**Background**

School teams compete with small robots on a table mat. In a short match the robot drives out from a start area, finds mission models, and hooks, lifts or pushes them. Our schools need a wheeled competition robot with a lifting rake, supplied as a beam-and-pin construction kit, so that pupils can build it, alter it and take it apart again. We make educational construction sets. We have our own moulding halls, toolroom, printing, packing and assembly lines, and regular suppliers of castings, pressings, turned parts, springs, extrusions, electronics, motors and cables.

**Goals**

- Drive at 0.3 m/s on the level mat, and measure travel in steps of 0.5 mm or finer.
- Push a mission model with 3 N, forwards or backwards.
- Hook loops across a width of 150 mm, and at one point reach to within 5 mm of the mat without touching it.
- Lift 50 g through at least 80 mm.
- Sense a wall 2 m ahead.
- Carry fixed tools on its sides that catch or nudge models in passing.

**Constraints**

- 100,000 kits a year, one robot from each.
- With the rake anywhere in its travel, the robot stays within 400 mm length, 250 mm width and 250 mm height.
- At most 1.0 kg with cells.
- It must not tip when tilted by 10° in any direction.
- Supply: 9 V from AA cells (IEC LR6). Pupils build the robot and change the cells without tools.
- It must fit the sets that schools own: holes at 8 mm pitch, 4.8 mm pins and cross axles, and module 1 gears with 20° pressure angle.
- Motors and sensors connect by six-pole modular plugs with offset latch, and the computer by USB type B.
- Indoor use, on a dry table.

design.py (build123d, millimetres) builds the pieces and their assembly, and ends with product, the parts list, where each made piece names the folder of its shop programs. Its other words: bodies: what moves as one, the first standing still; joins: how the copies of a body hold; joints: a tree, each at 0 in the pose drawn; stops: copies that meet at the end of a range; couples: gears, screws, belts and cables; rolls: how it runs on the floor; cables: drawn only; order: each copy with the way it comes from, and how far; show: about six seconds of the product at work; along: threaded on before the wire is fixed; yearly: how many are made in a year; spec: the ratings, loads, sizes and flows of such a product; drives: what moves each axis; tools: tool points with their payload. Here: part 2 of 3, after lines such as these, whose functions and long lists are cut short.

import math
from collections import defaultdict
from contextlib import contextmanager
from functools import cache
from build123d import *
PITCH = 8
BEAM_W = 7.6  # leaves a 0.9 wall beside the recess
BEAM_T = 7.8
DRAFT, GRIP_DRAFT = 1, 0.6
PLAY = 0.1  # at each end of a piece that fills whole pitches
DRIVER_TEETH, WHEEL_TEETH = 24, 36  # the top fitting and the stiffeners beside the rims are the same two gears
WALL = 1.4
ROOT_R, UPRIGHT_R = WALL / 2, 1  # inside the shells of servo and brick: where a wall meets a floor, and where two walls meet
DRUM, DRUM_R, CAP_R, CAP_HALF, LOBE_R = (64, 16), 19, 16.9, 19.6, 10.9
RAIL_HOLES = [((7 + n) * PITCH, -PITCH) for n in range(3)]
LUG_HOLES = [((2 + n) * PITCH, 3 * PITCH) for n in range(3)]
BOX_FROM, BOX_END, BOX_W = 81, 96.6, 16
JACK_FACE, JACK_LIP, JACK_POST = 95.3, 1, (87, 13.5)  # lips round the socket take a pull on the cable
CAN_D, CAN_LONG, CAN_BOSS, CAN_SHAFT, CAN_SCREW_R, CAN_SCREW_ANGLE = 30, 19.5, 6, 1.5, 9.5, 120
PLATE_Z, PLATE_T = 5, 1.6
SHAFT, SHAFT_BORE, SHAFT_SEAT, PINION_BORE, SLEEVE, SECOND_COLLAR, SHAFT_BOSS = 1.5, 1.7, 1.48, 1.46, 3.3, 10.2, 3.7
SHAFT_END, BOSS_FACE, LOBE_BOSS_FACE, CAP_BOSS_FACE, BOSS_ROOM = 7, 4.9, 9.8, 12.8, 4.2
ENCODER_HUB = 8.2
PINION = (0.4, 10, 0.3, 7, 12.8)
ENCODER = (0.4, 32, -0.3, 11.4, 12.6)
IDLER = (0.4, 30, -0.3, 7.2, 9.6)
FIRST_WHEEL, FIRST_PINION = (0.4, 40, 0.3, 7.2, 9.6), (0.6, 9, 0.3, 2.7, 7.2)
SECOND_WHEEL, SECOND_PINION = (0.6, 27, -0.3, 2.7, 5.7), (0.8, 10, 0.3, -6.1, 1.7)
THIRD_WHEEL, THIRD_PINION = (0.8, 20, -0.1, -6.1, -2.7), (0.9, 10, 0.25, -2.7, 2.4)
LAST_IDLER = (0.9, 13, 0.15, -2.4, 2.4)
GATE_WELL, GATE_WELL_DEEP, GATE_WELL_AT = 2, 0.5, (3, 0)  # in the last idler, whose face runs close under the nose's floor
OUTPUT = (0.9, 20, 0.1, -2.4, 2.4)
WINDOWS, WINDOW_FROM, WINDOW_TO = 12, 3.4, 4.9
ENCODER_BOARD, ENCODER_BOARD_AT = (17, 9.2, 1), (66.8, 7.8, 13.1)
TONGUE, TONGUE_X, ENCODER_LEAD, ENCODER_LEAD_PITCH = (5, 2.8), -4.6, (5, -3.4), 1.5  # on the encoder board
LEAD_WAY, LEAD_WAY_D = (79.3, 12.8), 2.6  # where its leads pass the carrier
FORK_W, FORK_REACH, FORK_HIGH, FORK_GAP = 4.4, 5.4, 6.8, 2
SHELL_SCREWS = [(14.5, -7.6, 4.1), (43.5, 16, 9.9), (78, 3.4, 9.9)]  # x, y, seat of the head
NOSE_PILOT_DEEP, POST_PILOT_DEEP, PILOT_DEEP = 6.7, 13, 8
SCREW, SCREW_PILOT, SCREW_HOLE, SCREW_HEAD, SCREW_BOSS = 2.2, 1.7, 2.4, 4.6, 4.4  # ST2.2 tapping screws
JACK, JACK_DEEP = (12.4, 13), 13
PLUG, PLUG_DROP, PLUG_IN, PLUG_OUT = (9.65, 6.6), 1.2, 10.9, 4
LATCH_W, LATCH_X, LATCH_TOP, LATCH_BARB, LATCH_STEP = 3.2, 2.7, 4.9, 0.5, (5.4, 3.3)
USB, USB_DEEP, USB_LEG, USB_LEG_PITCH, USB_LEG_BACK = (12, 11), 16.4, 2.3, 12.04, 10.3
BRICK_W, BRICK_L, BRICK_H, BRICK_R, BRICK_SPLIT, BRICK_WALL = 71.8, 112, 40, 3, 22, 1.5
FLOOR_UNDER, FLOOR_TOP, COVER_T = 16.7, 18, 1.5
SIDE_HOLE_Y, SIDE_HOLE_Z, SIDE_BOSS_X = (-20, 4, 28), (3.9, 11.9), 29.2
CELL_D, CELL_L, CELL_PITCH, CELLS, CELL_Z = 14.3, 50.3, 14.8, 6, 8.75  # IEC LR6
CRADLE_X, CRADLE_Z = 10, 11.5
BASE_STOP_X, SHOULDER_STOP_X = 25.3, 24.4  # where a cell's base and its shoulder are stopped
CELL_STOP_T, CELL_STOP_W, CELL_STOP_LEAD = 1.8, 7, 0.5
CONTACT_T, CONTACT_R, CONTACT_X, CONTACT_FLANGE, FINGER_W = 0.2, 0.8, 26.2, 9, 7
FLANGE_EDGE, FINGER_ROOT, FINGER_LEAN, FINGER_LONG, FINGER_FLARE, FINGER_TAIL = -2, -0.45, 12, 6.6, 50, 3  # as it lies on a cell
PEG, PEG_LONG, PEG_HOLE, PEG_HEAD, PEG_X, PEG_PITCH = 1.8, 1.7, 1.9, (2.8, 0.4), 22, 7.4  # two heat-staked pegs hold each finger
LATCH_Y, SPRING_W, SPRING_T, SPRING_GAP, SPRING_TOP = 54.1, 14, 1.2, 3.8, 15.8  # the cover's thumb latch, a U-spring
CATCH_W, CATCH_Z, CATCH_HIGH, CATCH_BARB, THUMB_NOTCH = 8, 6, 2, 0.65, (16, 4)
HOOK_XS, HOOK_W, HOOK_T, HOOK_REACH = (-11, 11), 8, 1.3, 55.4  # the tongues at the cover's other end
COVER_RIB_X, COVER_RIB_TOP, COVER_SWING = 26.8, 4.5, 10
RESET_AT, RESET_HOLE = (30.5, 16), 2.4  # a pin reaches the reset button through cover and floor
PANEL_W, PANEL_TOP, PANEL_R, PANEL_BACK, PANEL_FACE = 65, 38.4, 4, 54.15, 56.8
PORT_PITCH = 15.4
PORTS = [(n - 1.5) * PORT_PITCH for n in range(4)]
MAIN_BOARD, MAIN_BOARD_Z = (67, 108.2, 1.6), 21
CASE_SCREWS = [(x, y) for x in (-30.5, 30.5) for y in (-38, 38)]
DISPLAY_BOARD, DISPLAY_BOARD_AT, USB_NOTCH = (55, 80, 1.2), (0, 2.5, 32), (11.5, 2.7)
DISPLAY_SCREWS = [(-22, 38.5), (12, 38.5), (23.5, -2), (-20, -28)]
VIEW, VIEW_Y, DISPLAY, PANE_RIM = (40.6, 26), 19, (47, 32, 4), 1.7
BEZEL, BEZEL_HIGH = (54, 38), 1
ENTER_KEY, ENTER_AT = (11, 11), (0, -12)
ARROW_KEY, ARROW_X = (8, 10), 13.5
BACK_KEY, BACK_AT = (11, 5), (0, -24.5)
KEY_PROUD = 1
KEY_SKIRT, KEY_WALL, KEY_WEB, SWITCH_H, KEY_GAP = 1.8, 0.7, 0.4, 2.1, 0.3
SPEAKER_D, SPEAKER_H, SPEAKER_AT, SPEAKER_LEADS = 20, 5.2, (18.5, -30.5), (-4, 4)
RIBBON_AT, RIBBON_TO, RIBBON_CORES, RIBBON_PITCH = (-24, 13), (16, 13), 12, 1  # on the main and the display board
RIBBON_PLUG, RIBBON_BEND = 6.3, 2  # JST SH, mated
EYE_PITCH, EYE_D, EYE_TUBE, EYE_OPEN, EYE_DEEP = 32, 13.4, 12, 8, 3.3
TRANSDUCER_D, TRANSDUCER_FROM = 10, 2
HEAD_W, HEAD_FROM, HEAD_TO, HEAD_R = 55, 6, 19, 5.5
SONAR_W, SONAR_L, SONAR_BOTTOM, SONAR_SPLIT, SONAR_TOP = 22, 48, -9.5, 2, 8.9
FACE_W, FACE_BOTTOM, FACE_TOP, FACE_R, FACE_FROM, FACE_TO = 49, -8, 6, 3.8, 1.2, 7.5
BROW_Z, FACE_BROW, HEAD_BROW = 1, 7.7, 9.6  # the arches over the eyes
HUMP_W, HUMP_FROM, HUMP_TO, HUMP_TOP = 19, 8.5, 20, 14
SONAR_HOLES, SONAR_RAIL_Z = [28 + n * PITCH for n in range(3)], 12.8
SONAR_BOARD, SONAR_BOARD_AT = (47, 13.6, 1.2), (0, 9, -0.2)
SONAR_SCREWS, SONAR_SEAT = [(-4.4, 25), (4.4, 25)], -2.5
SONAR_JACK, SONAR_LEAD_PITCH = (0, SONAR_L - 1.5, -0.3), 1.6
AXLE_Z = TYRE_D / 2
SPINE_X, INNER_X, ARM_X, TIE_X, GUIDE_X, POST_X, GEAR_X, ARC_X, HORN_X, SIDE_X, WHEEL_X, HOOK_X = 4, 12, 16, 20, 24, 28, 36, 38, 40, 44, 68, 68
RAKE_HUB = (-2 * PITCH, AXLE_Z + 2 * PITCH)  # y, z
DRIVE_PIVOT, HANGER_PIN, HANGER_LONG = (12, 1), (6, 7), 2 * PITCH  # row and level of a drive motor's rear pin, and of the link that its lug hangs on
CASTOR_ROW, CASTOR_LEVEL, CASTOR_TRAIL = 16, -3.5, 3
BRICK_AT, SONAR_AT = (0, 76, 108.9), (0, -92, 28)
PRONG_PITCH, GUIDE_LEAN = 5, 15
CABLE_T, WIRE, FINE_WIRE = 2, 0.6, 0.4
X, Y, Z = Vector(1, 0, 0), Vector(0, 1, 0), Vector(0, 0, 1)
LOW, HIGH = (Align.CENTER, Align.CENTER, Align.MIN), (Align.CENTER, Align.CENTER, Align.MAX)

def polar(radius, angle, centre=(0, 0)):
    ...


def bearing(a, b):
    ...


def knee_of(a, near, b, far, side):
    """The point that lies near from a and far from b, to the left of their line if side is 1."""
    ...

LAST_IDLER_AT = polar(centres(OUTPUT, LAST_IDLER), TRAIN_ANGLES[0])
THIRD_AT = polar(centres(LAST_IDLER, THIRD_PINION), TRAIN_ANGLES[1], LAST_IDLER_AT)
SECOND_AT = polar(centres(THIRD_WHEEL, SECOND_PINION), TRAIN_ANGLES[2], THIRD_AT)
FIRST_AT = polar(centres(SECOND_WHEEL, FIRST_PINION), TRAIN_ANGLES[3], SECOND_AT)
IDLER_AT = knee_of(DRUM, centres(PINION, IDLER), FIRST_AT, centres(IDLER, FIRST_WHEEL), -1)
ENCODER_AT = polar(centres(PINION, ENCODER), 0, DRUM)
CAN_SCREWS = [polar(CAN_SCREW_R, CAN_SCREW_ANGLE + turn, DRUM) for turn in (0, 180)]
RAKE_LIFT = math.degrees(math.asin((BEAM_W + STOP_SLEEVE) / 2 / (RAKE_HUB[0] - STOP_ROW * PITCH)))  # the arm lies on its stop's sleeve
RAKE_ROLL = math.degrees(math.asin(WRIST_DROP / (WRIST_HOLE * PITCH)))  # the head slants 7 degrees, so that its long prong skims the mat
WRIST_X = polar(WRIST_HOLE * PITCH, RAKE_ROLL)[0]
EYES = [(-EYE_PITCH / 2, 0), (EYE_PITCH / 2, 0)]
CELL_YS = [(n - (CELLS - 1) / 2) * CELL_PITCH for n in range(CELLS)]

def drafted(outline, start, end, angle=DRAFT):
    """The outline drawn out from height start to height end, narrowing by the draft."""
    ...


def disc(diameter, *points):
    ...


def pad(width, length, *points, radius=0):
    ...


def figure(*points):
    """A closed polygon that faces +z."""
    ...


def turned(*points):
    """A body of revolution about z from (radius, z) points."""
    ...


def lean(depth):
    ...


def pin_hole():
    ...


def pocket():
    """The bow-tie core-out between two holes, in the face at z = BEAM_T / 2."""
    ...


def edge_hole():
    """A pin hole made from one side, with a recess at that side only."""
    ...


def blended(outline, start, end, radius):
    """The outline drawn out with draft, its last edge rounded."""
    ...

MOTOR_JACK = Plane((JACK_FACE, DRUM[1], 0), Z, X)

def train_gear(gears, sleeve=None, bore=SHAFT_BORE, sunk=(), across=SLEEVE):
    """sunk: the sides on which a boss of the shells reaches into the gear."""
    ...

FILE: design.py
def make_idler():
    return train_gear([IDLER])


def make_first_gear():
    return train_gear([FIRST_WHEEL, FIRST_PINION], (FIRST_PINION[3], 0.2 - BOSS_FACE))


def make_second_gear():
    return train_gear([SECOND_WHEEL, SECOND_PINION], (SECOND_WHEEL[3], SECOND_PINION[4]), sunk=(-1, 1), across=SECOND_COLLAR)


def make_third_gear():
    return train_gear([THIRD_WHEEL, THIRD_PINION], (THIRD_PINION[4], BOSS_FACE - 0.2), sunk=(-1,))


def make_last_idler():
    """The stub of its gate stands in a well."""
    with BuildPart() as idler:
        add(train_gear([LAST_IDLER]))
        add(drafted(disc(GATE_WELL, GATE_WELL_AT), LAST_IDLER[4], LAST_IDLER[4] - GATE_WELL_DEEP), mode=Mode.SUBTRACT)
    return idler.part


def make_encoder_wheel():
    with BuildPart() as wheel:
        add(train_gear([ENCODER], (ENCODER[3], ENCODER_HUB)))
        with BuildSketch(Plane.XY.offset(ENCODER[3])):
            with PolarLocations(0, WINDOWS):
                add(figure(*(polar(r, a * 90 / WINDOWS) for r, a in ((WINDOW_FROM, -1), (WINDOW_TO, -1), (WINDOW_TO, 1), (WINDOW_FROM, 1)))))
        extrude(amount=ENCODER[4] - ENCODER[3], mode=Mode.SUBTRACT)
    return wheel.part


def circuit_board(size, holes=(), corner=0):
    with BuildPart() as board:
        with BuildSketch():
            Rectangle(*size[:2])
            if corner:
                with GridLocations(*size[:2], 2, 2):
                    Rectangle(2 * corner, 2 * corner, mode=Mode.SUBTRACT)
            if holes:
                add(disc(SCREW_HOLE, *holes), mode=Mode.SUBTRACT)
        extrude(amount=size[2])
    return board.part


def make_encoder_board():
    with BuildPart() as board:
        add(circuit_board(ENCODER_BOARD))
        extrude(pad(*TONGUE, (TONGUE_X, (ENCODER_BOARD[1] + TONGUE[1]) / 2)), ENCODER_BOARD[2])
    return board.part


# ---- Brick ----


def brick_outline(inset=0):
    return pad(BRICK_W - 2 * inset, BRICK_L - 2 * inset, radius=BRICK_R - inset)


def panel_outline(gap=0):
    """An end plate seen from outside; it is widest where the two shells meet."""
    half = PANEL_W / 2 + gap
    with BuildSketch() as outline:
        add(figure(*((s * (half - lean(abs(z - BRICK_SPLIT))), z) for s in (-1, 1) for z in (FLOOR_TOP, BRICK_SPLIT, PANEL_TOP + gap)[::s])))
        fillet([v for v in outline.vertices() if abs(v.Y - BRICK_SPLIT) > 1], PANEL_R - 0.2)
    return outline.sketch


def panel_notches():
    with BuildPart() as notches:
        with BuildSketch(Plane.XZ.offset(PANEL_BACK - 1)):
            add(panel_outline(PLAY))
        extrude(amount=PITCH)
        mirror(about=Plane.XZ)
    return notches.part


SIDE_HOLES = [Plane((s * 4 * PITCH, y, z), Z, s * X) for s in (-1, 1) for y in SIDE_HOLE_Y for z in SIDE_HOLE_Z]
SIDE_BOSSES = [(s * (SIDE_BOSS_X + 5), y) for s in (-1, 1) for y in SIDE_HOLE_Y]
BRIDGES = [(1, n * CELL_PITCH) for n in (-2, 0, 2)] + [(-1, n * CELL_PITCH) for n in (-1, 1)]  # side, y
TERMINALS = [(-1, CELL_YS[0]), (-1, CELL_YS[-1])]
BRIDGE_FINGERS, TERMINAL_FINGERS = [-CELL_PITCH / 2, CELL_PITCH / 2], [0]
LEAD_HOLES = [(-CONTACT_X + 11, y) for _, y in TERMINALS]
PEGS = [(s * PEG_X, y + dy * PEG_PITCH / 2) for s in (-1, 1) for y in CELL_YS for dy in (-1, 1)]
BAY_END = BRICK_L / 2 - BRICK_WALL - 0.2
# Windows in the bay's end walls, each as (the middle of its inner mouth, width, height): the latch's in front, the tongues' behind
COVER_WINDOWS = [((0, -BAY_END, CATCH_Z + CATCH_HIGH / 2), CATCH_W + 0.6, CATCH_HIGH + 0.2)] + [((x, BAY_END, COVER_T + HOOK_T / 2 + 0.15), HOOK_W + 0.6, HOOK_T + 0.5) for x in HOOK_XS]


def cover_window(mouth, width, high):
    out = Y * math.copysign(1, mouth[1])
    return Plane(Vector(mouth) - out / 2, X, out).location * drafted(pad(width, high), 0, 2 * BRICK_WALL, -DRAFT)


def cell_stops():
    """Posts between the fingers stop a cell's base, and ribs on them its shoulder, before a finger is overbent."""
    post_x, rib_x, rib_y = BASE_STOP_X + CELL_STOP_T / 2, SHOULDER_STOP_X + CELL_STOP_T / 2, (CELL_PITCH - CELL_STOP_W + CELL_STOP_T) / 2
    with BuildPart() as stops:
        with BuildSketch(mode=Mode.PRIVATE) as outline:
            with GridLocations(2 * post_x, CELL_PITCH, 2, CELLS + 1):
                Rectangle(CELL_STOP_T, CELL_STOP_W)
            with Locations(*((-((-1) ** n) * rib_x, y + s * rib_y) for n, y in enumerate(CELL_YS) for s in (-1, 1))):
                Rectangle(CELL_STOP_T, CELL_STOP_T)
        add(drafted(outline.sketch, FLOOR_UNDER, CRADLE_Z))
        chamfer(stops.edges().group_by(Axis.Z)[0], CELL_STOP_LEAD)
    return stops.part


def make_brick_base(staked=True):
    head, high = PEG_HEAD
    with BuildPart() as base:
        add(drafted(brick_outline(), BRICK_SPLIT, 0))
        add(blended(brick_outline(BRICK_WALL), BRICK_SPLIT, FLOOR_TOP, ROOT_R), mode=Mode.SUBTRACT)
        with BuildPart(mode=Mode.PRIVATE) as bay:
            add(blended(brick_outline(BRICK_WALL + 0.2), 0, FLOOR_UNDER, ROOT_R))
            add(drafted(pad(10, BEAM_W + 0.6, *SIDE_BOSSES), FLOOR_UNDER, 0), mode=Mode.SUBTRACT)
            add(drafted(pad(WALL + 0.3, 10, *((x, y) for x in (-20, 20) for y in (-BRICK_L / 2, BRICK_L / 2))), FLOOR_UNDER, COVER_T), mode=Mode.SUBTRACT)  # the cover's stops
        add(bay.part, mode=Mode.SUBTRACT)
        with BuildPart(mode=Mode.PRIVATE) as cradles:
            add(drafted(pad(WALL, CELLS * CELL_PITCH + 2, (-CRADLE_X, 0), (CRADLE_X, 0)), FLOOR_UNDER, CRADLE_Z))
            with Locations(*(Plane((0, y, CELL_Z), -Z, X) for y in CELL_YS)):
                Cylinder(CELL_D / 2 + 0.15, CELL_L, mode=Mode.SUBTRACT)
        add(cradles.part)
        add(cell_stops())
        with Locations(*((*peg, FLOOR_UNDER) for peg in PEGS)):
            Cylinder(PEG / 2, CONTACT_T + high if staked else PEG_LONG, align=HIGH)
        if staked:
            extrude(Pos(Z=FLOOR_UNDER - CONTACT_T) * disc(head, *PEGS), -high)
        add(drafted(disc(SCREW_BOSS + 0.4, *CASE_SCREWS), FLOOR_TOP, MAIN_BOARD_Z))
        add(drafted(pad(WALL, 4, *((x, y) for x in (-PORT_PITCH, PORT_PITCH) for y in (-50, 0, 50))), FLOOR_TOP, MAIN_BOARD_Z))  # carry the board under the ports
        add(drafted(disc(SCREW_HOLE, *CASE_SCREWS), FLOOR_TOP, MAIN_BOARD_Z, -DRAFT), mode=Mode.SUBTRACT)
        with BuildSketch(Plane.XY.offset(FLOOR_UNDER)):
            add(disc(SCREW_HOLE, *CASE_SCREWS, *LEAD_HOLES))
            add(disc(RESET_HOLE, RESET_AT))
        extrude(amount=FLOOR_TOP - FLOOR_UNDER, mode=Mode.SUBTRACT)
        add(drafted(pad(THUMB_NOTCH[0], 2 * BRICK_WALL, (0, -BRICK_L / 2 + 0.5)), 0, THUMB_NOTCH[1]), mode=Mode.SUBTRACT)
        for window in COVER_WINDOWS:
            add(cover_window(*window), mode=Mode.SUBTRACT)
        add(panel_notches(), mode=Mode.SUBTRACT)
        with Locations(*SIDE_HOLES):
            add(edge_hole(), mode=Mode.SUBTRACT)
    return base.part


def latch_arch(inset):
    """The U-spring seen from the side, filled: it rises from the cover, turns over, and comes down to the thumb."""
    outer = SPRING_GAP / 2 + SPRING_T
    r, crown = outer - inset, SPRING_TOP - outer
    middle = outer + lean(crown) - LATCH_Y
    with BuildSketch() as arch:
        add(disc(2 * r, (middle, crown)))
        add(figure(*((middle + side * (r + lean(crown - z)), z) for side in (-1, 1) for z in (0, crown)[::side])))
    return Plane.YZ * arch.sketch


def make_battery_cover():
    """Its tongues hook into the rear wall; the latch lets go when a thumb presses it in by 2.3 mm, with about 4 N."""
    spring_deep, tip = SPRING_GAP + 2 * SPRING_T, BAY_END + CATCH_BARB
    with BuildPart() as cover:
        with BuildSketch(mode=Mode.PRIVATE) as outline:
            add(brick_outline(BRICK_WALL + 0.35))
            add(pad(9.8, BEAM_W + 0.6, *SIDE_BOSSES), mode=Mode.SUBTRACT)
            add(pad(SPRING_W + 2, 2 * spring_deep - SPRING_T, (0, -LATCH_Y)), mode=Mode.SUBTRACT)
            add(disc(RESET_HOLE, RESET_AT), mode=Mode.SUBTRACT)
        add(drafted(outline.sketch, 0, COVER_T))
        add(drafted(pad(SPRING_T, 2 * LATCH_Y - PITCH, (-COVER_RIB_X, 0), (COVER_RIB_X, 0)), 0, COVER_RIB_TOP))
        with BuildPart(mode=Mode.PRIVATE) as latch:
            extrude(latch_arch(0), SPRING_W, both=True)
            extrude(latch_arch(SPRING_T), SPRING_W, both=True, mode=Mode.SUBTRACT)
            add(drafted(pad(SPRING_W, 2 * BRICK_L), 0, FLOOR_UNDER), mode=Mode.INTERSECT)
        add(latch.part)
        barb = figure((0.6 - LATCH_Y, CATCH_Z), (-tip, CATCH_Z), (0.05 - tip, CATCH_Z + 0.4), (0.6 - LATCH_Y, CATCH_Z + CATCH_HIGH + 0.8))
        extrude(Plane.YZ * barb, CATCH_W / 2, both=True)
        tongue = figure((BAY_END - 3.5, COVER_T), (HOOK_REACH, COVER_T), (HOOK_REACH - 0.3, COVER_T + HOOK_T), (BAY_END - 2.5, COVER_T + HOOK_T))
        for x in HOOK_XS:
            extrude(Plane.YZ.offset(x) * tongue, HOOK_W / 2, both=True)
    return cover.part


def key_outline(size, grow=0, pointed=False):
    w, h = size[0] / 2 + grow, size[1] / 2 + grow
    with BuildSketch() as outline:
        add(figure((-w, -h), (w, 2.5 * pointed - h), (w, h - 2.5 * pointed), (-w, h)))
        fillet(outline.vertices(), max(1.2 + grow, 0.5))
    return outline.sketch


KEYS = [(ENTER_KEY, Pos(*ENTER_AT), False), (BACK_KEY, Pos(*BACK_AT), False), (ARROW_KEY, Pos(ARROW_X, ENTER_AT[1]), True), (ARROW_KEY, Pos(-ARROW_X, ENTER_AT[1]) * Rot(Z=180), True)]
ROOF, DISPLAY_BOARD_TOP, MAIN_BOARD_TOP = BRICK_H - BRICK_WALL, DISPLAY_BOARD_AT[2] + DISPLAY_BOARD[2], MAIN_BOARD_Z + MAIN_BOARD[2]


def make_brick_top():
    with BuildPart() as top:
        add(drafted(brick_outline(), BRICK_SPLIT, BRICK_H))
        fillet(top.edges().group_by(Axis.Z)[-1], BRICK_WALL - 0.1)
        add(drafted(pad(*BEZEL, (0, VIEW_Y), radius=BRICK_R), BRICK_H, BRICK_H + BEZEL_HIGH, 30))
        add(blended(brick_outline(BRICK_WALL), BRICK_SPLIT, ROOF, ROOT_R), mode=Mode.SUBTRACT)
        add(panel_notches(), mode=Mode.SUBTRACT)
        for points, face in ((CASE_SCREWS, MAIN_BOARD_TOP), (DISPLAY_SCREWS, DISPLAY_BOARD_TOP)):
            add(drafted(disc(SCREW_BOSS, *points), face, ROOF, -GRIP_DRAFT))
            add(drafted(disc(SCREW_PILOT, *points), face, min(ROOF + 0.5, face + PILOT_DEEP), GRIP_DRAFT), mode=Mode.SUBTRACT)
        with BuildSketch(Plane.XY.offset(ROOF)):
            add(disc(SPEAKER_D + 2.4, SPEAKER_AT))
            add(disc(SPEAKER_D + 0.2, SPEAKER_AT), mode=Mode.SUBTRACT)
        extrude(amount=-2)
        for s in (-1, 1):  # ribs that keep the display under its window
            add(drafted(pad(WALL, DISPLAY[1] - PITCH, (s * (DISPLAY[0] + WALL + 0.3) / 2, VIEW_Y)), ROOF, DISPLAY_BOARD_TOP + DISPLAY[2] / 2))
        with BuildSketch(mode=Mode.PRIVATE) as openings:
            add(pad(VIEW[0] + 0.2, VIEW[1] + 0.2, (0, VIEW_Y), radius=1.1))
            for size, place, pointed in KEYS:
                add(place * key_outline(size, 0.2, pointed))
            with Locations(SPEAKER_AT):
                with GridLocations(0, 3, 1, 5):
                    SlotOverall(11, 1.5)
        add(drafted(openings.sketch, ROOF, BRICK_H + 2 * BEZEL_HIGH, -DRAFT), mode=Mode.SUBTRACT)
    return top.part


def end_plate(sockets):
    """Lies flat: its back on z = 0, y is the height in the brick."""
    with BuildPart() as plate:
        add(drafted(panel_outline(), 0, PANEL_FACE - PANEL_BACK))
        with BuildSketch():  # ears that stand behind the shells' walls
            with Locations((0, (FLOOR_TOP + PANEL_TOP) / 2)):
                with GridLocations(PANEL_W - 1.8, 0, 2, 1):
                    Rectangle(3, 14)
        extrude(amount=-1)
        for x, (w, h) in zip(PORTS, sockets):
            add(drafted(pad(w + 0.2, h + 0.2, (x, MAIN_BOARD_TOP + h / 2)), 0, PITCH, -DRAFT), mode=Mode.SUBTRACT)
    return plate.part


def make_sensor_end_plate():
    return end_plate([JACK] * 4)


def make_motor_end_plate():
    return end_plate([USB] + [JACK] * 3)


def make_pane():
    with BuildPart() as pane:
        add(drafted(pad(*VIEW, radius=1), 0, BRICK_WALL))
        add(drafted(pad(VIEW[0] + 2 * PANE_RIM, VIEW[1] + 2 * PANE_RIM, radius=1), 0, DISPLAY_BOARD_TOP + DISPLAY[2] - ROOF + 0.05))
    return pane.part


def rubber_key(size, pointed=False):
    """Its skirt stands on the board; the stem under its crown presses the switch."""
    high = ROOF - DISPLAY_BOARD_TOP
    with BuildPart() as key:
        add(drafted(key_outline(size, KEY_SKIRT, pointed), 0, high))
        add(drafted(key_outline(size, 0, pointed), high, high + BRICK_WALL + KEY_PROUD))
        fillet(key.edges().group_by(Axis.Z)[-1], 0.5)
        add(drafted(key_outline(size, KEY_SKIRT - KEY_WALL, pointed), 0, high - KEY_WEB), mode=Mode.SUBTRACT)
        add(drafted(disc(2.6), high, SWITCH_H + KEY_GAP))
    return key.part


def make_enter_key():
    return rubber_key(ENTER_KEY)


def make_back_key():
    return rubber_key(BACK_KEY)


def make_arrow_key():
    return rubber_key(ARROW_KEY, pointed=True)


def contact_holes(fingers):
    return [(PEG_X - CONTACT_X, y + side * PEG_PITCH / 2) for y in fingers for side in (-1, 1)]


def contact_length(fingers):
    return fingers[-1] - fingers[0] + PEG_PITCH + 2 * PEG_HOLE


def battery_contact(fingers):
    """The flange lies under z = 0 toward -x; the fingers hang from x = 0 and lean in onto the cells."""
    mid = CONTACT_R + CONTACT_T / 2
    with BuildPart() as contact:
        with BuildSketch():
            with Locations(((FLANGE_EDGE - CONTACT_FLANGE) / 2, 0)):
                Rectangle(CONTACT_FLANGE + FLANGE_EDGE, contact_length(fingers))
        extrude(amount=-CONTACT_T)
        with BuildSketch(Plane.XZ, mode=Mode.PRIVATE) as finger:
            with BuildLine():
                root = Line((FLANGE_EDGE, -CONTACT_T / 2), (FINGER_ROOT, -CONTACT_T / 2))
                knee = JernArc(root @ 1, root % 1, mid, -90 - FINGER_LEAN)
                leg = Line(knee @ 1, knee @ 1 + (knee % 1) * FINGER_LONG)
                crown = JernArc(leg @ 1, leg % 1, mid, FINGER_FLARE)
                Line(crown @ 1, crown @ 1 + (crown % 1) * FINGER_TAIL)
            trace(line_width=CONTACT_T)
        for y in fingers:
            extrude(Pos(Y=y) * finger.sketch, FINGER_W / 2, both=True)
        with Locations(*contact_holes(fingers)):
            Hole(PEG_HOLE / 2, CONTACT_T)
    return contact.part


def make_bridge_contact():
    return battery_contact(BRIDGE_FINGERS)


def make_terminal_contact():
    return battery_contact(TERMINAL_FINGERS)


MAIN_BOARD_CORNER = 3.8
DISPLAY_BOARD_HOLES = [(x, y - DISPLAY_BOARD_AT[1]) for x, y in DISPLAY_SCREWS]


def make_main_board():
    with BuildPart() as board:
        add(circuit_board(MAIN_BOARD, CASE_SCREWS, MAIN_BOARD_CORNER))
        with Locations((-PORTS[0], PANEL_FACE - USB_LEG_BACK)):
            with GridLocations(USB_LEG_PITCH, 0, 2, 1):
                Hole(USB_LEG / 2)
    return board.part


def make_display_board():
    with BuildPart() as board:
        add(circuit_board(DISPLAY_BOARD, DISPLAY_BOARD_HOLES))
        extrude(pad(2 * USB_NOTCH[0], 2 * USB_NOTCH[1], (DISPLAY_BOARD[0] / 2, DISPLAY_BOARD[1] / 2)), DISPLAY_BOARD[2], mode=Mode.SUBTRACT)
    return board.part


# ---- Ultrasonic sensor ----


def sonar_profile(width, bottom, top, radius, brow=0):
    """Seen from the front; widest where the shells meet."""
    with BuildSketch() as profile:
        add(figure(*((s * (width / 2 - lean(abs(z - SONAR_SPLIT))), z) for s in (-1, 1) for z in (bottom, SONAR_SPLIT, top)[::s])))
        fillet([v for v in profile.vertices() if abs(v.Y - SONAR_SPLIT) > 1], radius)
        if brow:
            add(disc(2 * brow, *((x, BROW_Z) for x, _ in EYES)))
    return profile.sketch


def sonar_body(end, inset=0):
    """One half of the housing from the split to height end, or the room in it."""
    with BuildPart() as body:
        for width, start, stop, radius, brow in ((HEAD_W, HEAD_FROM, HEAD_TO, HEAD_R, HEAD_BROW - inset), (SONAR_W, HEAD_FROM + 4, SONAR_L, WALL + 1, 0)):
            with BuildPart(mode=Mode.PRIVATE) as section:
                with BuildSketch(Plane.XZ):
                    add(sonar_profile(width - 2 * inset, SONAR_BOTTOM + inset, SONAR_TOP - inset, radius - inset, brow))
                extrude(amount=-2 * SONAR_L)
                add(drafted(pad(2 * HEAD_W, stop - start - 2 * inset, (0, (start + stop) / 2)), SONAR_SPLIT, 2 * end), mode=Mode.INTERSECT)
            add(section.part)
    return body.part


def face_opening():
    with BuildPart() as opening:
        with BuildSketch(Plane.XZ):
            add(sonar_profile(FACE_W + 0.2, FACE_BOTTOM - PLAY, FACE_TOP + PLAY, FACE_R + PLAY, FACE_BROW + PLAY))
        extrude(amount=-FACE_TO - 0.3)
    return opening.part


def jack_opening(end):
    _, y, z = SONAR_JACK
    return drafted(pad(JACK[0] - 1.8, JACK_DEEP + 6, (0, y - JACK_DEEP / 2)), z + math.copysign(JACK[1] / 2 - 0.8, end), SONAR_SPLIT, -DRAFT)


def sonar_shell(end):
    _, y, z = SONAR_JACK
    way = math.copysign(1, end)
    with BuildPart() as shell:
        add(sonar_body(end))
        add(sonar_body(end, WALL), mode=Mode.SUBTRACT)
        add(drafted(pad(JACK[0] + 3, JACK_DEEP + 2, (0, y - JACK_DEEP / 2 - 0.5)), SONAR_SPLIT, end - way * WALL / 2, -DRAFT))  # the socket's cradle
        add(drafted(pad(JACK[0] + 0.1, JACK_DEEP + 0.1, (0, y - JACK_DEEP / 2)), z + way * (JACK[1] / 2 + 0.05), SONAR_SPLIT, -DRAFT), mode=Mode.SUBTRACT)
        add(jack_opening(end), mode=Mode.SUBTRACT)
        back = SONAR_BOARD_AT[1] + SONAR_BOARD[2]
        add(drafted(pad(WALL, HEAD_TO - back - 0.7, *((s * 21, (HEAD_TO + back - 0.7) / 2) for s in (-1, 1))), end - way * WALL / 2, end - way * 4.5))  # back the board
        add(face_opening(), mode=Mode.SUBTRACT)
    return shell.part


def make_sonar_bottom():
    with BuildPart() as shell:
        add(sonar_shell(SONAR_BOTTOM))
        add(drafted(disc(SCREW_HEAD + 2.6, *SONAR_SCREWS), SONAR_BOTTOM + 1, SONAR_SEAT + WALL))
        add(drafted(disc(SCREW_BOSS + 0.3, *SONAR_SCREWS), SONAR_SEAT, SONAR_SPLIT))
        add(drafted(disc(SCREW_HEAD, *SONAR_SCREWS), SONAR_SEAT, SONAR_BOTTOM - 1, -DRAFT), mode=Mode.SUBTRACT)
        add(drafted(disc(SCREW_HOLE, *SONAR_SCREWS), SONAR_SEAT, SONAR_SPLIT, -DRAFT), mode=Mode.SUBTRACT)
    return shell.part


SONAR_RAIL_HOLES = [Plane((0, y, SONAR_RAIL_Z), Z, X) for y in SONAR_HOLES]


def hump(inset=0):
    with BuildPart() as body:
        add(drafted(pad(HUMP_W + 2 - 2 * inset, HUMP_TO - HUMP_FROM - 2 * inset, (0, (HUMP_FROM + HUMP_TO) / 2), radius=3.4 - inset), SONAR_TOP - WALL / 2 - inset, HUMP_TOP - inset, 10))
        fillet(body.edges().group_by(Axis.Z)[-1], 2 - inset)
    return body.part


def make_sonar_top():
    with BuildPart() as shell:
        add(sonar_shell(SONAR_TOP))
        add(hump())
        add(hump(WALL), mode=Mode.SUBTRACT)
        with BuildPart(mode=Mode.PRIVATE) as rail:
            add(drafted(pad(BEAM_T, 2 * PITCH + BEAM_W, (0, SONAR_HOLES[1])), SONAR_TOP - 0.5, SONAR_RAIL_Z + BEAM_W / 2))
            fillet(rail.edges().group_by(Axis.Z)[-1].filter_by(Axis.X), BEAM_W / 2 - 0.2)
        add(rail.part)
        with Locations(*SONAR_RAIL_HOLES):
            add(pin_hole(), mode=Mode.SUBTRACT)
        with Locations(*(Plane((0, y + PITCH / 2, SONAR_RAIL_Z), Y, s * X) for y in SONAR_HOLES[:-1] for s in (-1, 1))):
            add(pocket(), mode=Mode.SUBTRACT)
        add(drafted(disc(SCREW_BOSS, *SONAR_SCREWS), SONAR_SPLIT, SONAR_TOP - 1, -DRAFT))
        add(drafted(disc(SCREW_PILOT, *SONAR_SCREWS), SONAR_SPLIT, SONAR_TOP - 1, GRIP_DRAFT), mode=Mode.SUBTRACT)
    return shell.part


def make_sonar_face():
    """Lies flat, its back on z = 0."""
    thick = FACE_TO - FACE_FROM
    with BuildPart() as face:
        add(drafted(sonar_profile(FACE_W, FACE_BOTTOM, FACE_TOP, FACE_R, FACE_BROW), 0, thick))
        add(drafted(pad(EYE_PITCH - EYE_D - 4, FACE_TOP - FACE_BOTTOM - 2 * WALL, (0, (FACE_TOP + FACE_BOTTOM) / 2), radius=1), 0, thick - WALL), mode=Mode.SUBTRACT)
        extrude(pad(3, 5, (-FACE_W / 2 - 0.3 + 0.5, 0), (FACE_W / 2 + 0.3 - 0.5, 0)), -1)  # ears behind the shells' front wall
        add(drafted(disc(EYE_TUBE - 0.08, *EYES), thick - EYE_DEEP, thick, -GRIP_DRAFT), mode=Mode.SUBTRACT)
        add(drafted(disc(EYE_TUBE - 0.08, *EYES), thick - EYE_DEEP, 0, -DRAFT), mode=Mode.SUBTRACT)
    return face.part


def make_eye_ring():
    """Its flange lies on z = 0."""
    deep, lip = EYE_DEEP, FACE_FROM - TRANSDUCER_FROM
    with BuildPart() as ring:
        add(turned((EYE_D / 2, 0), (EYE_D / 2 - 0.1, FACE_FROM), (EYE_OPEN / 2 + 1.2, FACE_FROM), (EYE_OPEN / 2, 0.2), (EYE_OPEN / 2, lip), (TRANSDUCER_D / 2 + 0.02, lip),
                   (TRANSDUCER_D / 2 + 0.06, -deep), (EYE_TUBE / 2, -deep), (EYE_TUBE / 2 + 0.035, 0)))
    return ring.part


def make_sonar_board():
    return circuit_board(SONAR_BOARD)


# ---- Bought parts ----


def make_can():
    with BuildPart() as can:
        Cylinder(CAN_D / 2, CAN_LONG, align=HIGH)
        fillet(can.edges().filter_by(GeomType.CIRCLE), 0.9)
        Cylinder(CAN_BOSS / 2, 1.2, align=LOW)
        with Locations((0, 0, -CAN_LONG)):
            Cylinder(CAN_BOSS / 2, 1.2, align=HIGH)
        with Locations((CAN_D / 2, -2, -14), (CAN_D / 2, 2, -14)):
            Box(3, 1.5, 0.4)  # terminals
        with Locations((0, 0, 2 - CAN_LONG)):
            Cylinder(CAN_SHAFT / 2 + 0.03, 2 * CAN_LONG, align=LOW, mode=Mode.SUBTRACT)
        with PolarLocations(CAN_SCREW_R, 2, CAN_SCREW_ANGLE):
            Cylinder(1, 6, mode=Mode.SUBTRACT)
    return can.part


def make_rotor():  # the knurl under the pinion is drawn plain
    with BuildPart() as rotor:
        with Locations((0, 0, 2.1 - CAN_LONG)):
            Cylinder(CAN_SHAFT / 2, CAN_LONG - 2.1 + PINION[4] - PLATE_Z, align=LOW)
        chamfer(rotor.edges().group_by(Axis.Z)[-1], 0.15)
    return rotor.part


def make_fork():
    with BuildPart() as fork:
        Box(FORK_W, FORK_HIGH, FORK_REACH, align=LOW)
        with Locations((0, 0, 1.1)):
            Box(FORK_W, FORK_GAP, FORK_REACH, align=LOW, mode=Mode.SUBTRACT)
    return fork.part


def make_jack():
    """The mouth lies on z = 0 and faces +z, the latch side is +y."""
    with BuildPart() as jack:
        Box(*JACK, JACK_DEEP, align=HIGH)
        with Locations((0, -PLUG_DROP, 0)):
            Box(PLUG[0] + 0.15, PLUG[1] + 0.15, PLUG_IN + PLAY, align=HIGH, mode=Mode.SUBTRACT)
        with Locations((LATCH_X, (LATCH_TOP - LATCH_BARB) / 2, 0)):
            Box(LATCH_W + 0.4, LATCH_TOP - LATCH_BARB, PLUG_IN, align=HIGH, mode=Mode.SUBTRACT)
        with Locations(((PLUG[0] + 0.15 - LATCH_STEP[0]) / 2, LATCH_STEP[1] / 2, 0)):
            Box(*LATCH_STEP, PLUG_IN, align=HIGH, mode=Mode.SUBTRACT)
        with Locations((LATCH_X, LATCH_TOP / 2, -1.2)):
            Box(LATCH_W + 0.4, LATCH_TOP + 0.4, PLUG_IN - 1.2, align=HIGH, mode=Mode.SUBTRACT)
    return jack.part


def make_plug():
    back = PLUG[1] / 2 - PLUG_DROP
    with BuildPart() as plug:
        with Locations((0, -PLUG_DROP, -PLUG_IN)):
            Box(*PLUG, PLUG_IN + PLUG_OUT, align=LOW)
        chamfer(plug.edges().group_by(Axis.Z)[0], 0.4)
        with BuildSketch(Plane.YZ.offset(LATCH_X)):
            low = LATCH_TOP - LATCH_BARB - PLAY
            add(figure((back - 0.5, 0.6 - PLUG_IN), (back + 0.8, 0.6 - PLUG_IN), (LATCH_TOP, -1.3), (low, -1.3), (low, PLUG_OUT), (low - 0.7, PLUG_OUT), (low - 0.7, -2.5), (back + 0.3, 2 - PLUG_IN), (back - 0.5, 2 - PLUG_IN)))
        extrude(amount=LATCH_W / 2, both=True)
    return plug.part


def make_usb_socket():
    with BuildPart() as socket:
        Box(*USB, USB_DEEP, align=HIGH)
        with BuildSketch() as mouth:
            Rectangle(8.45, 7.8)
            chamfer(mouth.vertices().group_by(Axis.Y)[-1], 1.4)
            Rectangle(5.6, 3.2, mode=Mode.SUBTRACT)
        extrude(amount=-9, mode=Mode.SUBTRACT)
    return socket.part


def make_display():  # its pins pass the board and are soldered from behind; they are left off
    with BuildPart() as display:
        Box(*DISPLAY, align=LOW)
    return display.part


def make_speaker():  # it stands on two pins like the display
    with BuildPart() as speaker:
        r = SPEAKER_D / 2
        add(turned((0, 0), (r / 2, 0), (r / 2, 1.6), (r - 2.5, 1.6), (r - 1.5, SPEAKER_H - 1), (r, SPEAKER_H - 1), (r, SPEAKER_H), (r - 1.6, SPEAKER_H), (r / 3, SPEAKER_H - 1.4), (1, SPEAKER_H - 0.8), (0, SPEAKER_H - 0.8)))
    return speaker.part


def make_transducer():
    high = SONAR_BOARD_AT[1] - TRANSDUCER_FROM
    with BuildPart() as can:
        add(turned((0, 0), (TRANSDUCER_D / 2, 0), (TRANSDUCER_D / 2, high), (EYE_OPEN / 2 - 0.3, high), (EYE_OPEN / 2 - 0.3, high - 1), (0.8, high - 2.5), (0, high - 2.5)))
    return can.part


def make_cell():
    with BuildPart() as cell:
        Cylinder(CELL_D / 2, CELL_L - 1.2, align=LOW)
        chamfer(cell.edges().filter_by(GeomType.CIRCLE), 0.4)
        Cylinder(2.55, CELL_L, align=LOW)
    return cell.part


def steel_pin(length):
    with BuildPart() as pin:
        Cylinder(SHAFT / 2, length, align=LOW)
        chamfer(pin.edges().filter_by(GeomType.CIRCLE), 0.15)
    return pin.part


def pan_screw(diameter, length, head, high, point):
    with BuildPart() as screw:
        r = diameter / 2
        add(turned((0, -length), (r - 0.5 * point, -length), (r, point - length), (r, 0), (head / 2, 0), (head / 2, high / 2), (head / 3, high), (0, high)))
        with Locations((0, 0, high)):
            Box(head / 2, 0.5, 1, align=HIGH, mode=Mode.SUBTRACT)
            Box(0.5, head / 2, 1, align=HIGH, mode=Mode.SUBTRACT)
    return screw.part


def tapping_screw(length):
    return pan_screw(SCREW, length, 4.2, 1.8, 1.8)


# ---- Building instructions: every copy, what it is joined to, and the order ----

places, bodies, joins, order = defaultdict(list), defaultdict(list, frame=[]), [], []
joints, couples, drives, cables, chassis = [], [], [], [], []
open_groups = [chassis]


def lay(point, along, toward):
    """The piece's x runs along, its y toward."""
    return Plane(point, along, Vector(along).cross(toward)).location


def stand(point, axis, along):
    """The piece's z is axis, its x runs along."""
    return Plane(point, along, axis).location


def grid(x, row, level):
    return Vector(x, row * PITCH, AXLE_Z + level * PITCH)


def heading(angle):
    """A direction in the side view, turned from y toward z."""
    return Vector(0, *polar(1, angle))


def fit(piece, place, body="frame"):
    places[piece].append(place)
    name = f"{piece}-{len(places[piece])}"
    bodies[body].append(name)
    return name


def put(way, *copies, travel=60, then=None, **more):
    """The copies come from way; then: a further move that brings them to the start of that one."""
    route = {"path": [list(way * travel), list(then)]} if then else {"from": list(way), "travel": travel}
    open_groups[-1].append({"put": list(copies), **route, **more} if open_groups[-1] else {"put": list(copies)})
    return copies[0] if len(copies) == 1 else copies

@contextmanager
def group(name):
    open_groups.append([])
    yield "@" + name
    order.append({"group": name, "steps": open_groups.pop()})


def hinge(name, place, **more):
    joints.append({"name": name, "type": "hinge", "on": "frame", "moves": name, "at": list(place.position), "axis": list(Plane(place).z_dir), **more})


def in_mesh(at, teeth, mate_at, mate_teeth, mate_turn):
    """How far a gear is turned so that its teeth stand in the gaps of its mate."""
    line = bearing(mate_at, at)
    return line + 180 + 180 / teeth - (mate_turn - line) * mate_teeth / teeth


def cable(through, d=WIRE, finish="black plastic"):
    cables.append({"d": d, "finish": finish, "through": [["frame", list(point), list(Vector(way).normalized())] for point, way in through]})


def wire(unit, through, d=WIRE, finish="grey plastic"):
    """A lead inside a unit, given in the unit's own coordinates."""
    cable([((unit * Pos(point)).position, (unit * Pos(way)).position - unit.position) for point, way in through], d, finish)


# Each shaft: joint, piece, centre, the gear that meshes toward the hub, and that gear's mate
TRAIN = [
    ("last idler", "Last idler", LAST_IDLER_AT, LAST_IDLER, OUTPUT),
    ("third gear", "Third gear", THIRD_AT, THIRD_PINION, LAST_IDLER),
    ("second gear", "Second gear", SECOND_AT, SECOND_PINION, THIRD_WHEEL),
    ("first gear", "First gear", FIRST_AT, FIRST_PINION, SECOND_WHEEL),
    ("idler", "Idler", IDLER_AT, IDLER, FIRST_WHEEL),
    ("rotor", "Pinion", DRUM, PINION, IDLER),
    ("encoder", "Encoder wheel", ENCODER_AT, ENCODER, PINION),
]


def servo(name, unit, output, turn):
    """One servo unit, built aside; output is the body of its hubs, which stand at the angle turn."""
    frame = Plane(unit)
    up, gear = frame.z_dir, {}
    mate, mate_joint, mate_at = fit("Output gear", unit * Rot(Z=turn), output), output, (0, 0)
    gear["Output gear"], hubs = mate, [fit("Hub", unit * Rot(Z=turn) * Rot(X=flip), output) for flip in (0, 180)]
    for shaft, piece, at, teeth, mate_teeth in TRAIN:
        joint, turn = f"{name} {shaft}", in_mesh(at, teeth[1], mate_at, mate_teeth[1], turn)
        gear[piece] = fit(piece, unit * Pos(*at) * Rot(Z=turn), joint)
        hinge(joint, unit * Pos(*at, (teeth[3] + teeth[4]) / 2))
        couples.append({"follows": joint, "drive": mate_joint, "ratio": -mate_teeth[1] / teeth[1], "between": [gear[piece], mate]})
        mate, mate_joint, mate_at = gear[piece], joint, at
    top, (board_x, board_y, board_z) = PLATE_Z + PLATE_T, ENCODER_BOARD_AT
    with group(f"{name} encoder board") as encoder:
        board = put(up, fit("Encoder board", unit * Plane((board_x, board_y - ENCODER_BOARD[2], board_z), X, Y).location))
        fork = put(frame.y_dir, fit("Optical fork", unit * Plane((ENCODER_AT[0], board_y, (ENCODER[3] + ENCODER[4]) / 2), X, Y).location))
    with group(f"{name} carrier") as inner:
        carrier = put(up, fit("Motor carrier", unit))
        can, rotor = put(-up, fit("Can motor", unit * Pos(*DRUM, PLATE_Z)), fit("Rotor", unit * Pos(*DRUM, PLATE_Z), f"{name} rotor"))
        put(up, *(fit("Motor screw", unit * Pos(*p, top)) for p in CAN_SCREWS))
        jack = put(-up, fit("Socket", unit * MOTOR_JACK.location))
        put(up, encoder)
        put(frame.y_dir, gear["Encoder wheel"])
        short = put(up, *(fit("Short gear pin", unit * Pos(*p, PLATE_Z)) for p in (IDLER_AT, ENCODER_AT)))
        put(up, gear["Idler"])
        put(up, gear["Pinion"])
    with group(f"{name} motor") as motor:
        shell = put(up, fit("Can shell", unit))
        pins = put(up, *(fit("Gear pin", unit * Pos(*p, -SHAFT_END)) for p in (LAST_IDLER_AT, THIRD_AT, SECOND_AT)), fit("Long gear pin", unit * Pos(*FIRST_AT, -SHAFT_END)))
        for part in (gear["Third gear"], gear["Last idler"], gear["Output gear"], gear["Second gear"], inner, gear["First gear"], fit("Gear shell", unit)):
            put(up, part)
        put(up, *(fit(screw, unit * Pos(p)) for screw, p in zip(("Shell screw", "Case screw", "Case screw"), SHELL_SCREWS)))
        put(up, hubs[0])
        put(-up, hubs[1])
    joins.extend([[fork, board, "solder"], [board, carrier, "press"], [gear["Pinion"], rotor, "press"]])
    joins.extend([[p, carrier, "press"] for p in short] + [[p, shell, "press"] for p in pins] + [[h, gear["Output gear"], "press"] for h in hubs])
    back = JACK_FACE - JACK_DEEP
    for side, colour in ((-1, "black plastic"), (1, "white plastic")):
        y = DRUM[1] + 2 * side
        wire(unit, [((back, y, -2), -X), ((BOX_FROM - 1, y, -5), -Z), ((BOX_FROM - 1, y, PLATE_Z - 13.8), -Z)], finish=colour)
    for n, (dx, dy) in enumerate(((-0.3, -0.3), (0.3, -0.3), (-0.3, 0.3), (0.3, 0.3))):  # ground, 5 V and the two channels
        x, y, z = board_x + ENCODER_LEAD[0] + ENCODER_LEAD_PITCH * (1.5 - n), LEAD_WAY[1] + dy, board_z - ENCODER_LEAD[1]
        wire(unit, [((back, y, 1.5 + dx), -X), ((LEAD_WAY[0] + dx, y, 4.5), Z), ((LEAD_WAY[0] + dx, y, top), Z), ((77.6 + dx, y - 1.9, 9.4), (-1, -0.9, 0.9)),
                    ((76.5 + dx, y - 2.9, 13), Z), ((x + 1.5, y - 2.9, z + dx), -X), ((x, board_y, z), -Y)], FINE_WIRE)
    return motor, [can, rotor], jack


def drive(joint, by, reduction):
    """The servo gives 0.17 N m at work, 0.5 stalled and 170 rpm free; an open gear pair passes nine tenths.

    The tyres slip on the mat at about 0.11 N m each, long before the cross axles twist.
    """
    gain = reduction * (0.9 if reduction > 1 else 1)
    drives.append({"joint": joint, "by": by, "rated": round(0.17 * gain, 2), "peak": round(0.5 * gain, 2), "speed": 170 * 6 / reduction, "brake": False})


def plug(mouth, socket):
    joins.append([put(Plane(mouth).z_dir, fit("Plug", mouth), travel=12), socket, "snap"])


def port(end, index):
    """The mouth of a socket in the brick; end -1 faces forward."""
    return Plane((-end * PORTS[index], end * PANEL_FACE, MAIN_BOARD_TOP + JACK[1] / 2), -end * X, end * Y).location


BRICK, SONAR = Pos(BRICK_AT), Pos(SONAR_AT)
SONAR_INPUT, MOTOR_OUTPUTS = 2, (1, 2, 3)


def brick():
    with group("main board") as main:
        board = put(Z, fit("Main board", BRICK * Pos(Z=MAIN_BOARD_Z)))
        sockets = [fit("Socket", BRICK * port(end, n)) for end, n in [(-1, n) for n in range(4)] + [(1, n) for n in MOTOR_OUTPUTS]]
        sockets.append(fit("USB socket", BRICK * port(1, 0) * Pos(Y=(USB[1] - JACK[1]) / 2)))
        put(Z, *sockets)
        for end, piece in ((-1, "Sensor end plate"), (1, "Motor end plate")):
            put(end * Y, fit(piece, BRICK * Plane((0, end * PANEL_BACK, 0), -end * X, end * Y).location))
    with group("display board") as screen:
        carrier = put(Z, fit("Display board", BRICK * Pos(DISPLAY_BOARD_AT)))
        on_pins = put(Z, fit("Display", BRICK * Pos(0, VIEW_Y, DISPLAY_BOARD_TOP)), fit("Speaker", BRICK * Pos(*SPEAKER_AT, DISPLAY_BOARD_TOP)))
    with group("brick top") as lid:
        put(Z, fit("Brick top", BRICK))
        keys = [fit(piece, BRICK * Pos(Z=DISPLAY_BOARD_TOP) * key[1]) for piece, key in zip(("Enter key", "Back key", "Arrow key", "Arrow key"), KEYS)]
        put(-Z, *keys, fit("Pane", BRICK * Pos(0, VIEW_Y, ROOF)))
        put(-Z, screen)
        put(-Z, *(fit("Board screw", BRICK * Pos(*p, DISPLAY_BOARD_AT[2]) * Rot(X=180)) for p in DISPLAY_SCREWS))
    with group("brick") as whole:
        base = put(Z, fit("Brick base", BRICK))
        contacts = [fit(piece, BRICK * Pos(s * CONTACT_X, y, FLOOR_UNDER) * Rot(Z=90 - 90 * s)) for piece, spots in (("Bridge contact", BRIDGES), ("Terminal contact", TERMINALS)) for s, y in spots]
        put(-Z, *contacts)
        put(Z, main)
        put(Z, lid)
        put(-Z, *(fit("Case screw", BRICK * Pos(*p, FLOOR_UNDER) * Rot(X=180)) for p in CASE_SCREWS))
        put(-Z, *(fit("Cell", BRICK * stand(((-1) ** n * CELL_L / 2, y, CELL_Z), -((-1) ** n) * X, Z)) for n, y in enumerate(CELL_YS)))
        swing = {"at": list((BRICK * Pos(0, BAY_END, COVER_T / 2)).position), "axis": list(X), "angle": COVER_SWING}
        cover = put(-heading(COVER_SWING), fit("Battery cover", BRICK), travel=3, then=-40 * Z, turn=swing)
        plug(BRICK * port(-1, SONAR_INPUT), sockets[SONAR_INPUT])
    joins.extend([[s, board, "solder"] for s in sockets] + [[base, c, "stake"] for c in contacts] + [[p, carrier, "solder"] for p in on_pins] + [[cover, base, "snap"]])
    for (x, y), colour in zip(LEAD_HOLES, ("red plastic", "black plastic")):
        wire(BRICK, [((x - 2.4, y + 3, FLOOR_UNDER - CONTACT_T - 0.4), (1, -0.6, 0)), ((x, y + 0.3, FLOOR_UNDER), (0, -0.3, 1)), ((x, y, MAIN_BOARD_Z), Z)], 0.8, colour)
    x0, x1, r, high, low = RIBBON_AT[0], RIBBON_TO[0], RIBBON_BEND, MAIN_BOARD_TOP + RIBBON_PLUG, DISPLAY_BOARD_AT[2] - RIBBON_PLUG
    loop = [(x0, MAIN_BOARD_TOP, Z), (x0, high, Z), (x0 + r, high + r, X), (x1 - 3 * r, high + r, X), (x1 - 2 * r, high, -Z), (x1 - 2 * r, low, -Z), (x1 - r, low - r, X), (x1, low, Z), (x1, DISPLAY_BOARD_AT[2], Z)]
    for n in range(RIBBON_CORES):  # long enough to lay the lid aside
        wire(BRICK, [((x, RIBBON_AT[1] + (n - (RIBBON_CORES - 1) / 2) * RIBBON_PITCH, z), way) for x, z, way in loop])
    return whole, sockets


SONAR_PORT = Plane(SONAR_JACK, -X, Y).location


def sonar():
    with group("sonar front") as front:
        face = put(Y, fit("Sonar face", SONAR * stand((0, FACE_TO, 0), -Y, X)))
        rings = put(-Y, *(fit("Eye ring", SONAR * stand((x, FACE_FROM, 0), -Y, X)) for x, _ in EYES))
        with group("sonar board") as circuit:
            board = put(Y, fit("Sonar board", SONAR * Pos(Y=SONAR_BOARD[2]) * stand(SONAR_BOARD_AT, -Y, X)))
            eyes = put(-Y, *(fit("Transducer", SONAR * stand((x, SONAR_BOARD_AT[1], 0), -Y, X)) for x, _ in EYES))
        put(Y, circuit)
    with group("sonar") as whole:
        put(Z, fit("Sonar bottom", SONAR))
        socket = fit("Socket", SONAR * SONAR_PORT)
        for part in (front, socket, fit("Sonar top", SONAR)):
            put(Z, part)
        put(-Z, *(fit("Shell screw", SONAR * Pos(*p, SONAR_SEAT) * Rot(X=180)) for p in SONAR_SCREWS))
    joins.extend([[r, face, "press"] for r in rings] + [[e, board, "solder"] for e in eyes])
    for z in (SONAR_BOARD_AT[2] + SONAR_LEAD_PITCH * (1.5 - n) for n in range(4)):  # 5 V, ground, clock and data
        wire(SONAR, [((0, SONAR_JACK[1] - JACK_DEEP, z), -Y), ((0, SONAR_BOARD_AT[1] + SONAR_BOARD[2], z), -Y)])
    return whole, socket


def across(piece, x, row, level, way=1, body="frame", arm=Y):
    """A pin, axle or bush along x with its middle at x. way: where a long pin's long end or an axle pin's axle points."""
    return fit(piece, lay(grid(x, row, level), way * X, arm), body)


def upright(piece, x, row, level, way=1, arm=Y):
    return fit(piece, lay(grid(x, row, level), way * Z, arm))


def lengthwise(piece, x, row, level, way=1):
    return fit(piece, lay(grid(x, row, level), way * Y, Z))


def link(piece, x, row, level, along=Y, toward=Z):
    return fit(piece, lay(grid(x, row, level), along, toward))


HALF, QUARTER = PITCH / 2, PITCH / 4
SIDES = {-1: "right", 1: "left"}
# A drive motor swings on its last rail hole, and a link lifts its lug: tilted 1.7 degrees, it holds the open gears 30.3 apart
PIVOT_AT, HANGER_AT = (tuple(grid(0, *hole))[1:] for hole in (DRIVE_PIVOT, HANGER_PIN))
LUG_AT = knee_of(PIVOT_AT, math.dist(RAIL_HOLES[-1], LUG_HOLES[0]), HANGER_AT, HANGER_LONG, 1)
DRIVE_TILT = bearing(PIVOT_AT, LUG_AT) - bearing(RAIL_HOLES[-1], LUG_HOLES[0])
DRIVE_HUB = polar(math.hypot(*RAIL_HOLES[-1]), bearing(RAIL_HOLES[-1], (0, 0)) + DRIVE_TILT, PIVOT_AT)
HANGER = bearing(LUG_AT, HANGER_AT)
DRIVE_UNITS = {s: lay((s * TIE_X, *DRIVE_HUB), heading(DRIVE_TILT), heading(DRIVE_TILT + 90)) for s in SIDES}
RAKE_UNIT = lay((0, *RAKE_HUB), Z, Y)

# The units
drive_motors = {s: servo(side, DRIVE_UNITS[s], f"{side} hub", -DRIVE_TILT) for s, side in SIDES.items()}
rake_motor, rake_can, rake_socket = servo("rake", RAKE_UNIT, "rake", RAKE_LIFT)
whole_brick, brick_sockets = brick()
whole_sonar, sonar_socket = sonar()

# The rake motor between its uprights, with the arms on its hub
ARM = Pos(0, *RAKE_HUB) * Rot(X=-RAKE_LIFT)
HEAD = ARM * Pos(Y=-17 * PITCH) * Rot(Y=RAKE_ROLL)


def on_arm(piece, x, hole, along=X, toward=Y):
    return fit(piece, ARM * lay((x, -hole * PITCH, 0), along, toward), "rake")


def on_head(piece, hole, layer, down=0, along=Y, toward=X):
    return fit(piece, HEAD * lay((hole * PITCH, layer * PITCH, -down * PITCH), along, toward), "rake")


AHEAD, ARM_ENDS, arms = -Plane(ARM).y_dir, (13, 14), {}
with group("rake head") as rake_head:
    back_beam = put(AHEAD, on_head("Beam 15", -7, 2, along=X, toward=Z))
    put(AHEAD, *(on_head("Pin", n, 1.5) for n in (-7, -3, 3, 7)), on_head("Black long pin", 0, 1))
    put(AHEAD, *(on_head("Beam 11", s, 1, along=s * X, toward=Z) for s in SIDES))
    put(AHEAD, *(on_head("Pin", s * n, 0.5) for s in SIDES for n in (4, 5, 6, 9, 11)), on_head("Pin", 2 * PRONG_PITCH, 0.5), *(on_head("Blue pin", s, 0.5) for s in SIDES))
    put(AHEAD, *(on_head("T beam", n * PRONG_PITCH, 0, along=X, toward=-Z) for n in range(-2, 3)))
    put(AHEAD, on_head("Black long pin", -2 * PRONG_PITCH, 0), on_head("Pin", -2 * PRONG_PITCH, -0.5, 2))
    put(AHEAD, on_head("Beam 11", -2 * PRONG_PITCH, -1, along=-Z))
with group("spine") as spine:
    put(X, link("Beam 9", -SPINE_X, 1, 7))
    put(X, *(across("Pin", 0, row, 7) for row in (2, 9)))
    put(X, link("Beam 9", SPINE_X, 1, 7))
    for s in SIDES:
        put(s * X, *(across("Pin", s * PITCH, row, 7) for row in (1, 4, 8)))
put(Z, rake_motor)
put(X, on_arm("Axle 5", 0, 0))
put(-Y, link("Black centre block", 0, -3, 9, Z, Y))  # between the motor's rails
put(X, *(across("Axle 3", 0, -3, level) for level in (9, 11)))
put(-Y, lengthwise("Pin", 0, -3.5, 10))
for s, side in SIDES.items():
    put(s * X, on_arm("Pin", s * INNER_X, 1), *(across("Pin", s * PITCH, 1, level) for level in (5, 6)))
    arms[s] = put(s * X, on_arm("Beam 15", s * ARM_X, 0, -Y, Z))
    put(s * X, link("Beam 7", s * INNER_X, 1, 1, Z, Y))
    if s < 0:
        put(X, spine)
        for hole in ARM_ENDS:
            with group(f"wrist axle {hole}") as wrist_axle:
                put(X, on_arm("Axle 9", 0, hole))
                for end in SIDES:
                    put(end * X, on_arm("Grey half bush", end * (ARM_X - HALF - QUARTER), hole))
            put(X, wrist_axle)
for s in SIDES:  # two axles across the pull tie the arms together; the blocks on their ends stand one each way up
    put(s * X, *(on_arm("Dark bush", s * (ARM_X + WRIST_X) / 2, hole) for hole in ARM_ENDS))
    joins.append([put(s * X, on_arm("Wrist block", s * WRIST_X, ARM_ENDS[1] + 0.5, Y, -s * Z)), back_beam, "snap"])


def castor():
    """A trailing wheel in a fork, on an upright axle that turns in two flat beams between the tail beams."""
    row, level, wheel_row = CASTOR_ROW, CASTOR_LEVEL, CASTOR_ROW + CASTOR_TRAIL

    def on_swivel(piece, height):
        return fit(piece, lay(grid(0, row, height), Z, Y), "castor")

    with group("castor fork") as fork:
        put(X, fit("Long block", lay(grid(0, row, level), -Y, X), "castor"))
        put(X, *(across("Black long pin", 0, row - n, level, -1, "castor") for n in (1, 2)))
        with group("tail wheel") as wheel:
            put(X, across("Axle 3", 0, wheel_row, level, body="tail wheel"))
            put(X, fit("Tail wheel", stand(grid(0, wheel_row, level), X, Y), "tail wheel"))
        put(-X, fit("Beam 7", lay(grid(-PITCH, row - 2, level), Y, Z), "castor"))
        put(X, wheel)
        put(X, fit("Beam 7", lay(grid(PITCH, row - 2, level), Y, Z), "castor"))
        for piece, height in (("Grey axle 7", level + 3), ("Dark bush", level + 1), ("Black half bush", level + 1.75)):
            put(Z, on_swivel(piece, height))
    with group("castor") as whole:
        put(Z, fork)
        put(Z, link("Light beam 3", -PITCH, row, -1, X, Y))
        put(Z, on_swivel("Dark bush", 0), *(upright("Black long pin", s * PITCH, row, 0) for s in SIDES))
        put(Z, *(link("Black centre block", s * PITCH, row - 1, 0) for s in SIDES))
        put(Z, link("Light beam 3", -PITCH, row, 1, X, Y))
        put(Z, on_swivel("Black half bush", 1.75))
        put(X, *(across("Axle 7", 0, row + n, 0) for n in (-1, 1)))
        for s in SIDES:
            put(s * X, *(across("Black half bush", s * (TIE_X - HALF - QUARTER), row + n, 0) for n in (-1, 1)))
    hinge("castor", stand(grid(0, row, 0), Z, X))
    hinge("tail wheel", stand(grid(0, wheel_row, level), X, Y), on="castor")
    return whole


# Each side, from the middle outward
WHEEL_TURN = in_mesh((0, AXLE_Z), WHEEL_TEETH, DRIVE_HUB, DRIVER_TEETH, 0)
SPOKE, POINTER, HANGER_CROSS = heading(WHEEL_TURN), heading(-GUIDE_LEAN), heading(HANGER - GUIDE_LEAN)
for s, side in SIDES.items():
    out, wheel = s * X, f"{side} wheel"
    put(out, *(across("Long pin", s * TIE_X, 1, level, s) for level in (2, 4)))
    with group(f"{side} sill") as sill:
        put(out, link("Beam 9", s * INNER_X, -2, 0) if s < 0 else link("Beam 15", s * INNER_X, -7, 0))
        put(out, *(across("Black long pin", s * TIE_X, row, 0, s) for row in (2, 5)))
        put(out, link("L beam", s * TIE_X, 1, 0))
    put(out, sill)
    put(out, across("Axle pin", s * (POST_X - HALF), 1, 1, s), across("Grey axle 5", s * POST_X, 0, 0, body=wheel, arm=SPOKE))
    for piece, x in (("Half bush", TIE_X - QUARTER), ("Black half bush", TIE_X + QUARTER)):
        put(out, across(piece, s * x, 0, 0, body=wheel, arm=SPOKE))
    put(out, link("Bent beam", s * POST_X, 1, 1, Z, -Y))
    with group(f"{side} drive") as whole_drive:
        put(out, drive_motors[s][0])
        put(out, link("Beam 13", s * POST_X, 0, 0))
        put(out, *(across("Pin", s * (GEAR_X - HALF), *hole) for hole in [DRIVE_PIVOT] + [(12, 0)] * (s > 0)))
        put(out, link("L beam", s * GEAR_X, *DRIVE_PIVOT, -Y, -Z))
        put(-out, *(across("Pin", s * (POST_X - HALF), row, 0) for row in (7, 10)))
        put(-out, link("Beam 11", s * TIE_X, CASTOR_ROW - 9, 0))  # the tail
        if s < 0:
            put(out, across("Axle 7", -POST_X, 12, 0))
            put(out, across("Dark bush", -SIDE_X, 12, 0))
            put(-out, across("Black half bush", -TIE_X + HALF + QUARTER, 12, 0))
        put(out, fit("Grey axle 4", lay((s * (TIE_X + HALF), *LUG_AT), X, HANGER_CROSS)))
        for end in (-1, 1):
            put(end * out, fit("Grey half bush", lay((s * (TIE_X + end * (PITCH + QUARTER)), *LUG_AT), X, HANGER_CROSS)))
        put(out, *(across("Pin", s * (SIDE_X - HALF), row, 1) for row in (8, 10)))
    put(out, whole_drive)
    if s < 0:
        for name, hole in (("front tie", (-2, 0)), ("rear tie", DRIVE_PIVOT)):
            with group(name) as tie:
                put(X, across("Joiner", 0, *hole))
                for end in SIDES:
                    put(end * X, across("Axle pin", end * PITCH, *hole, -end))
            put(X, tie)
        put(X, castor())
for s in SIDES:
    put(s * X, *(across("Black half bush", s * (POST_X - QUARTER), CASTOR_ROW + row, 0) for row in (-1, 1)))
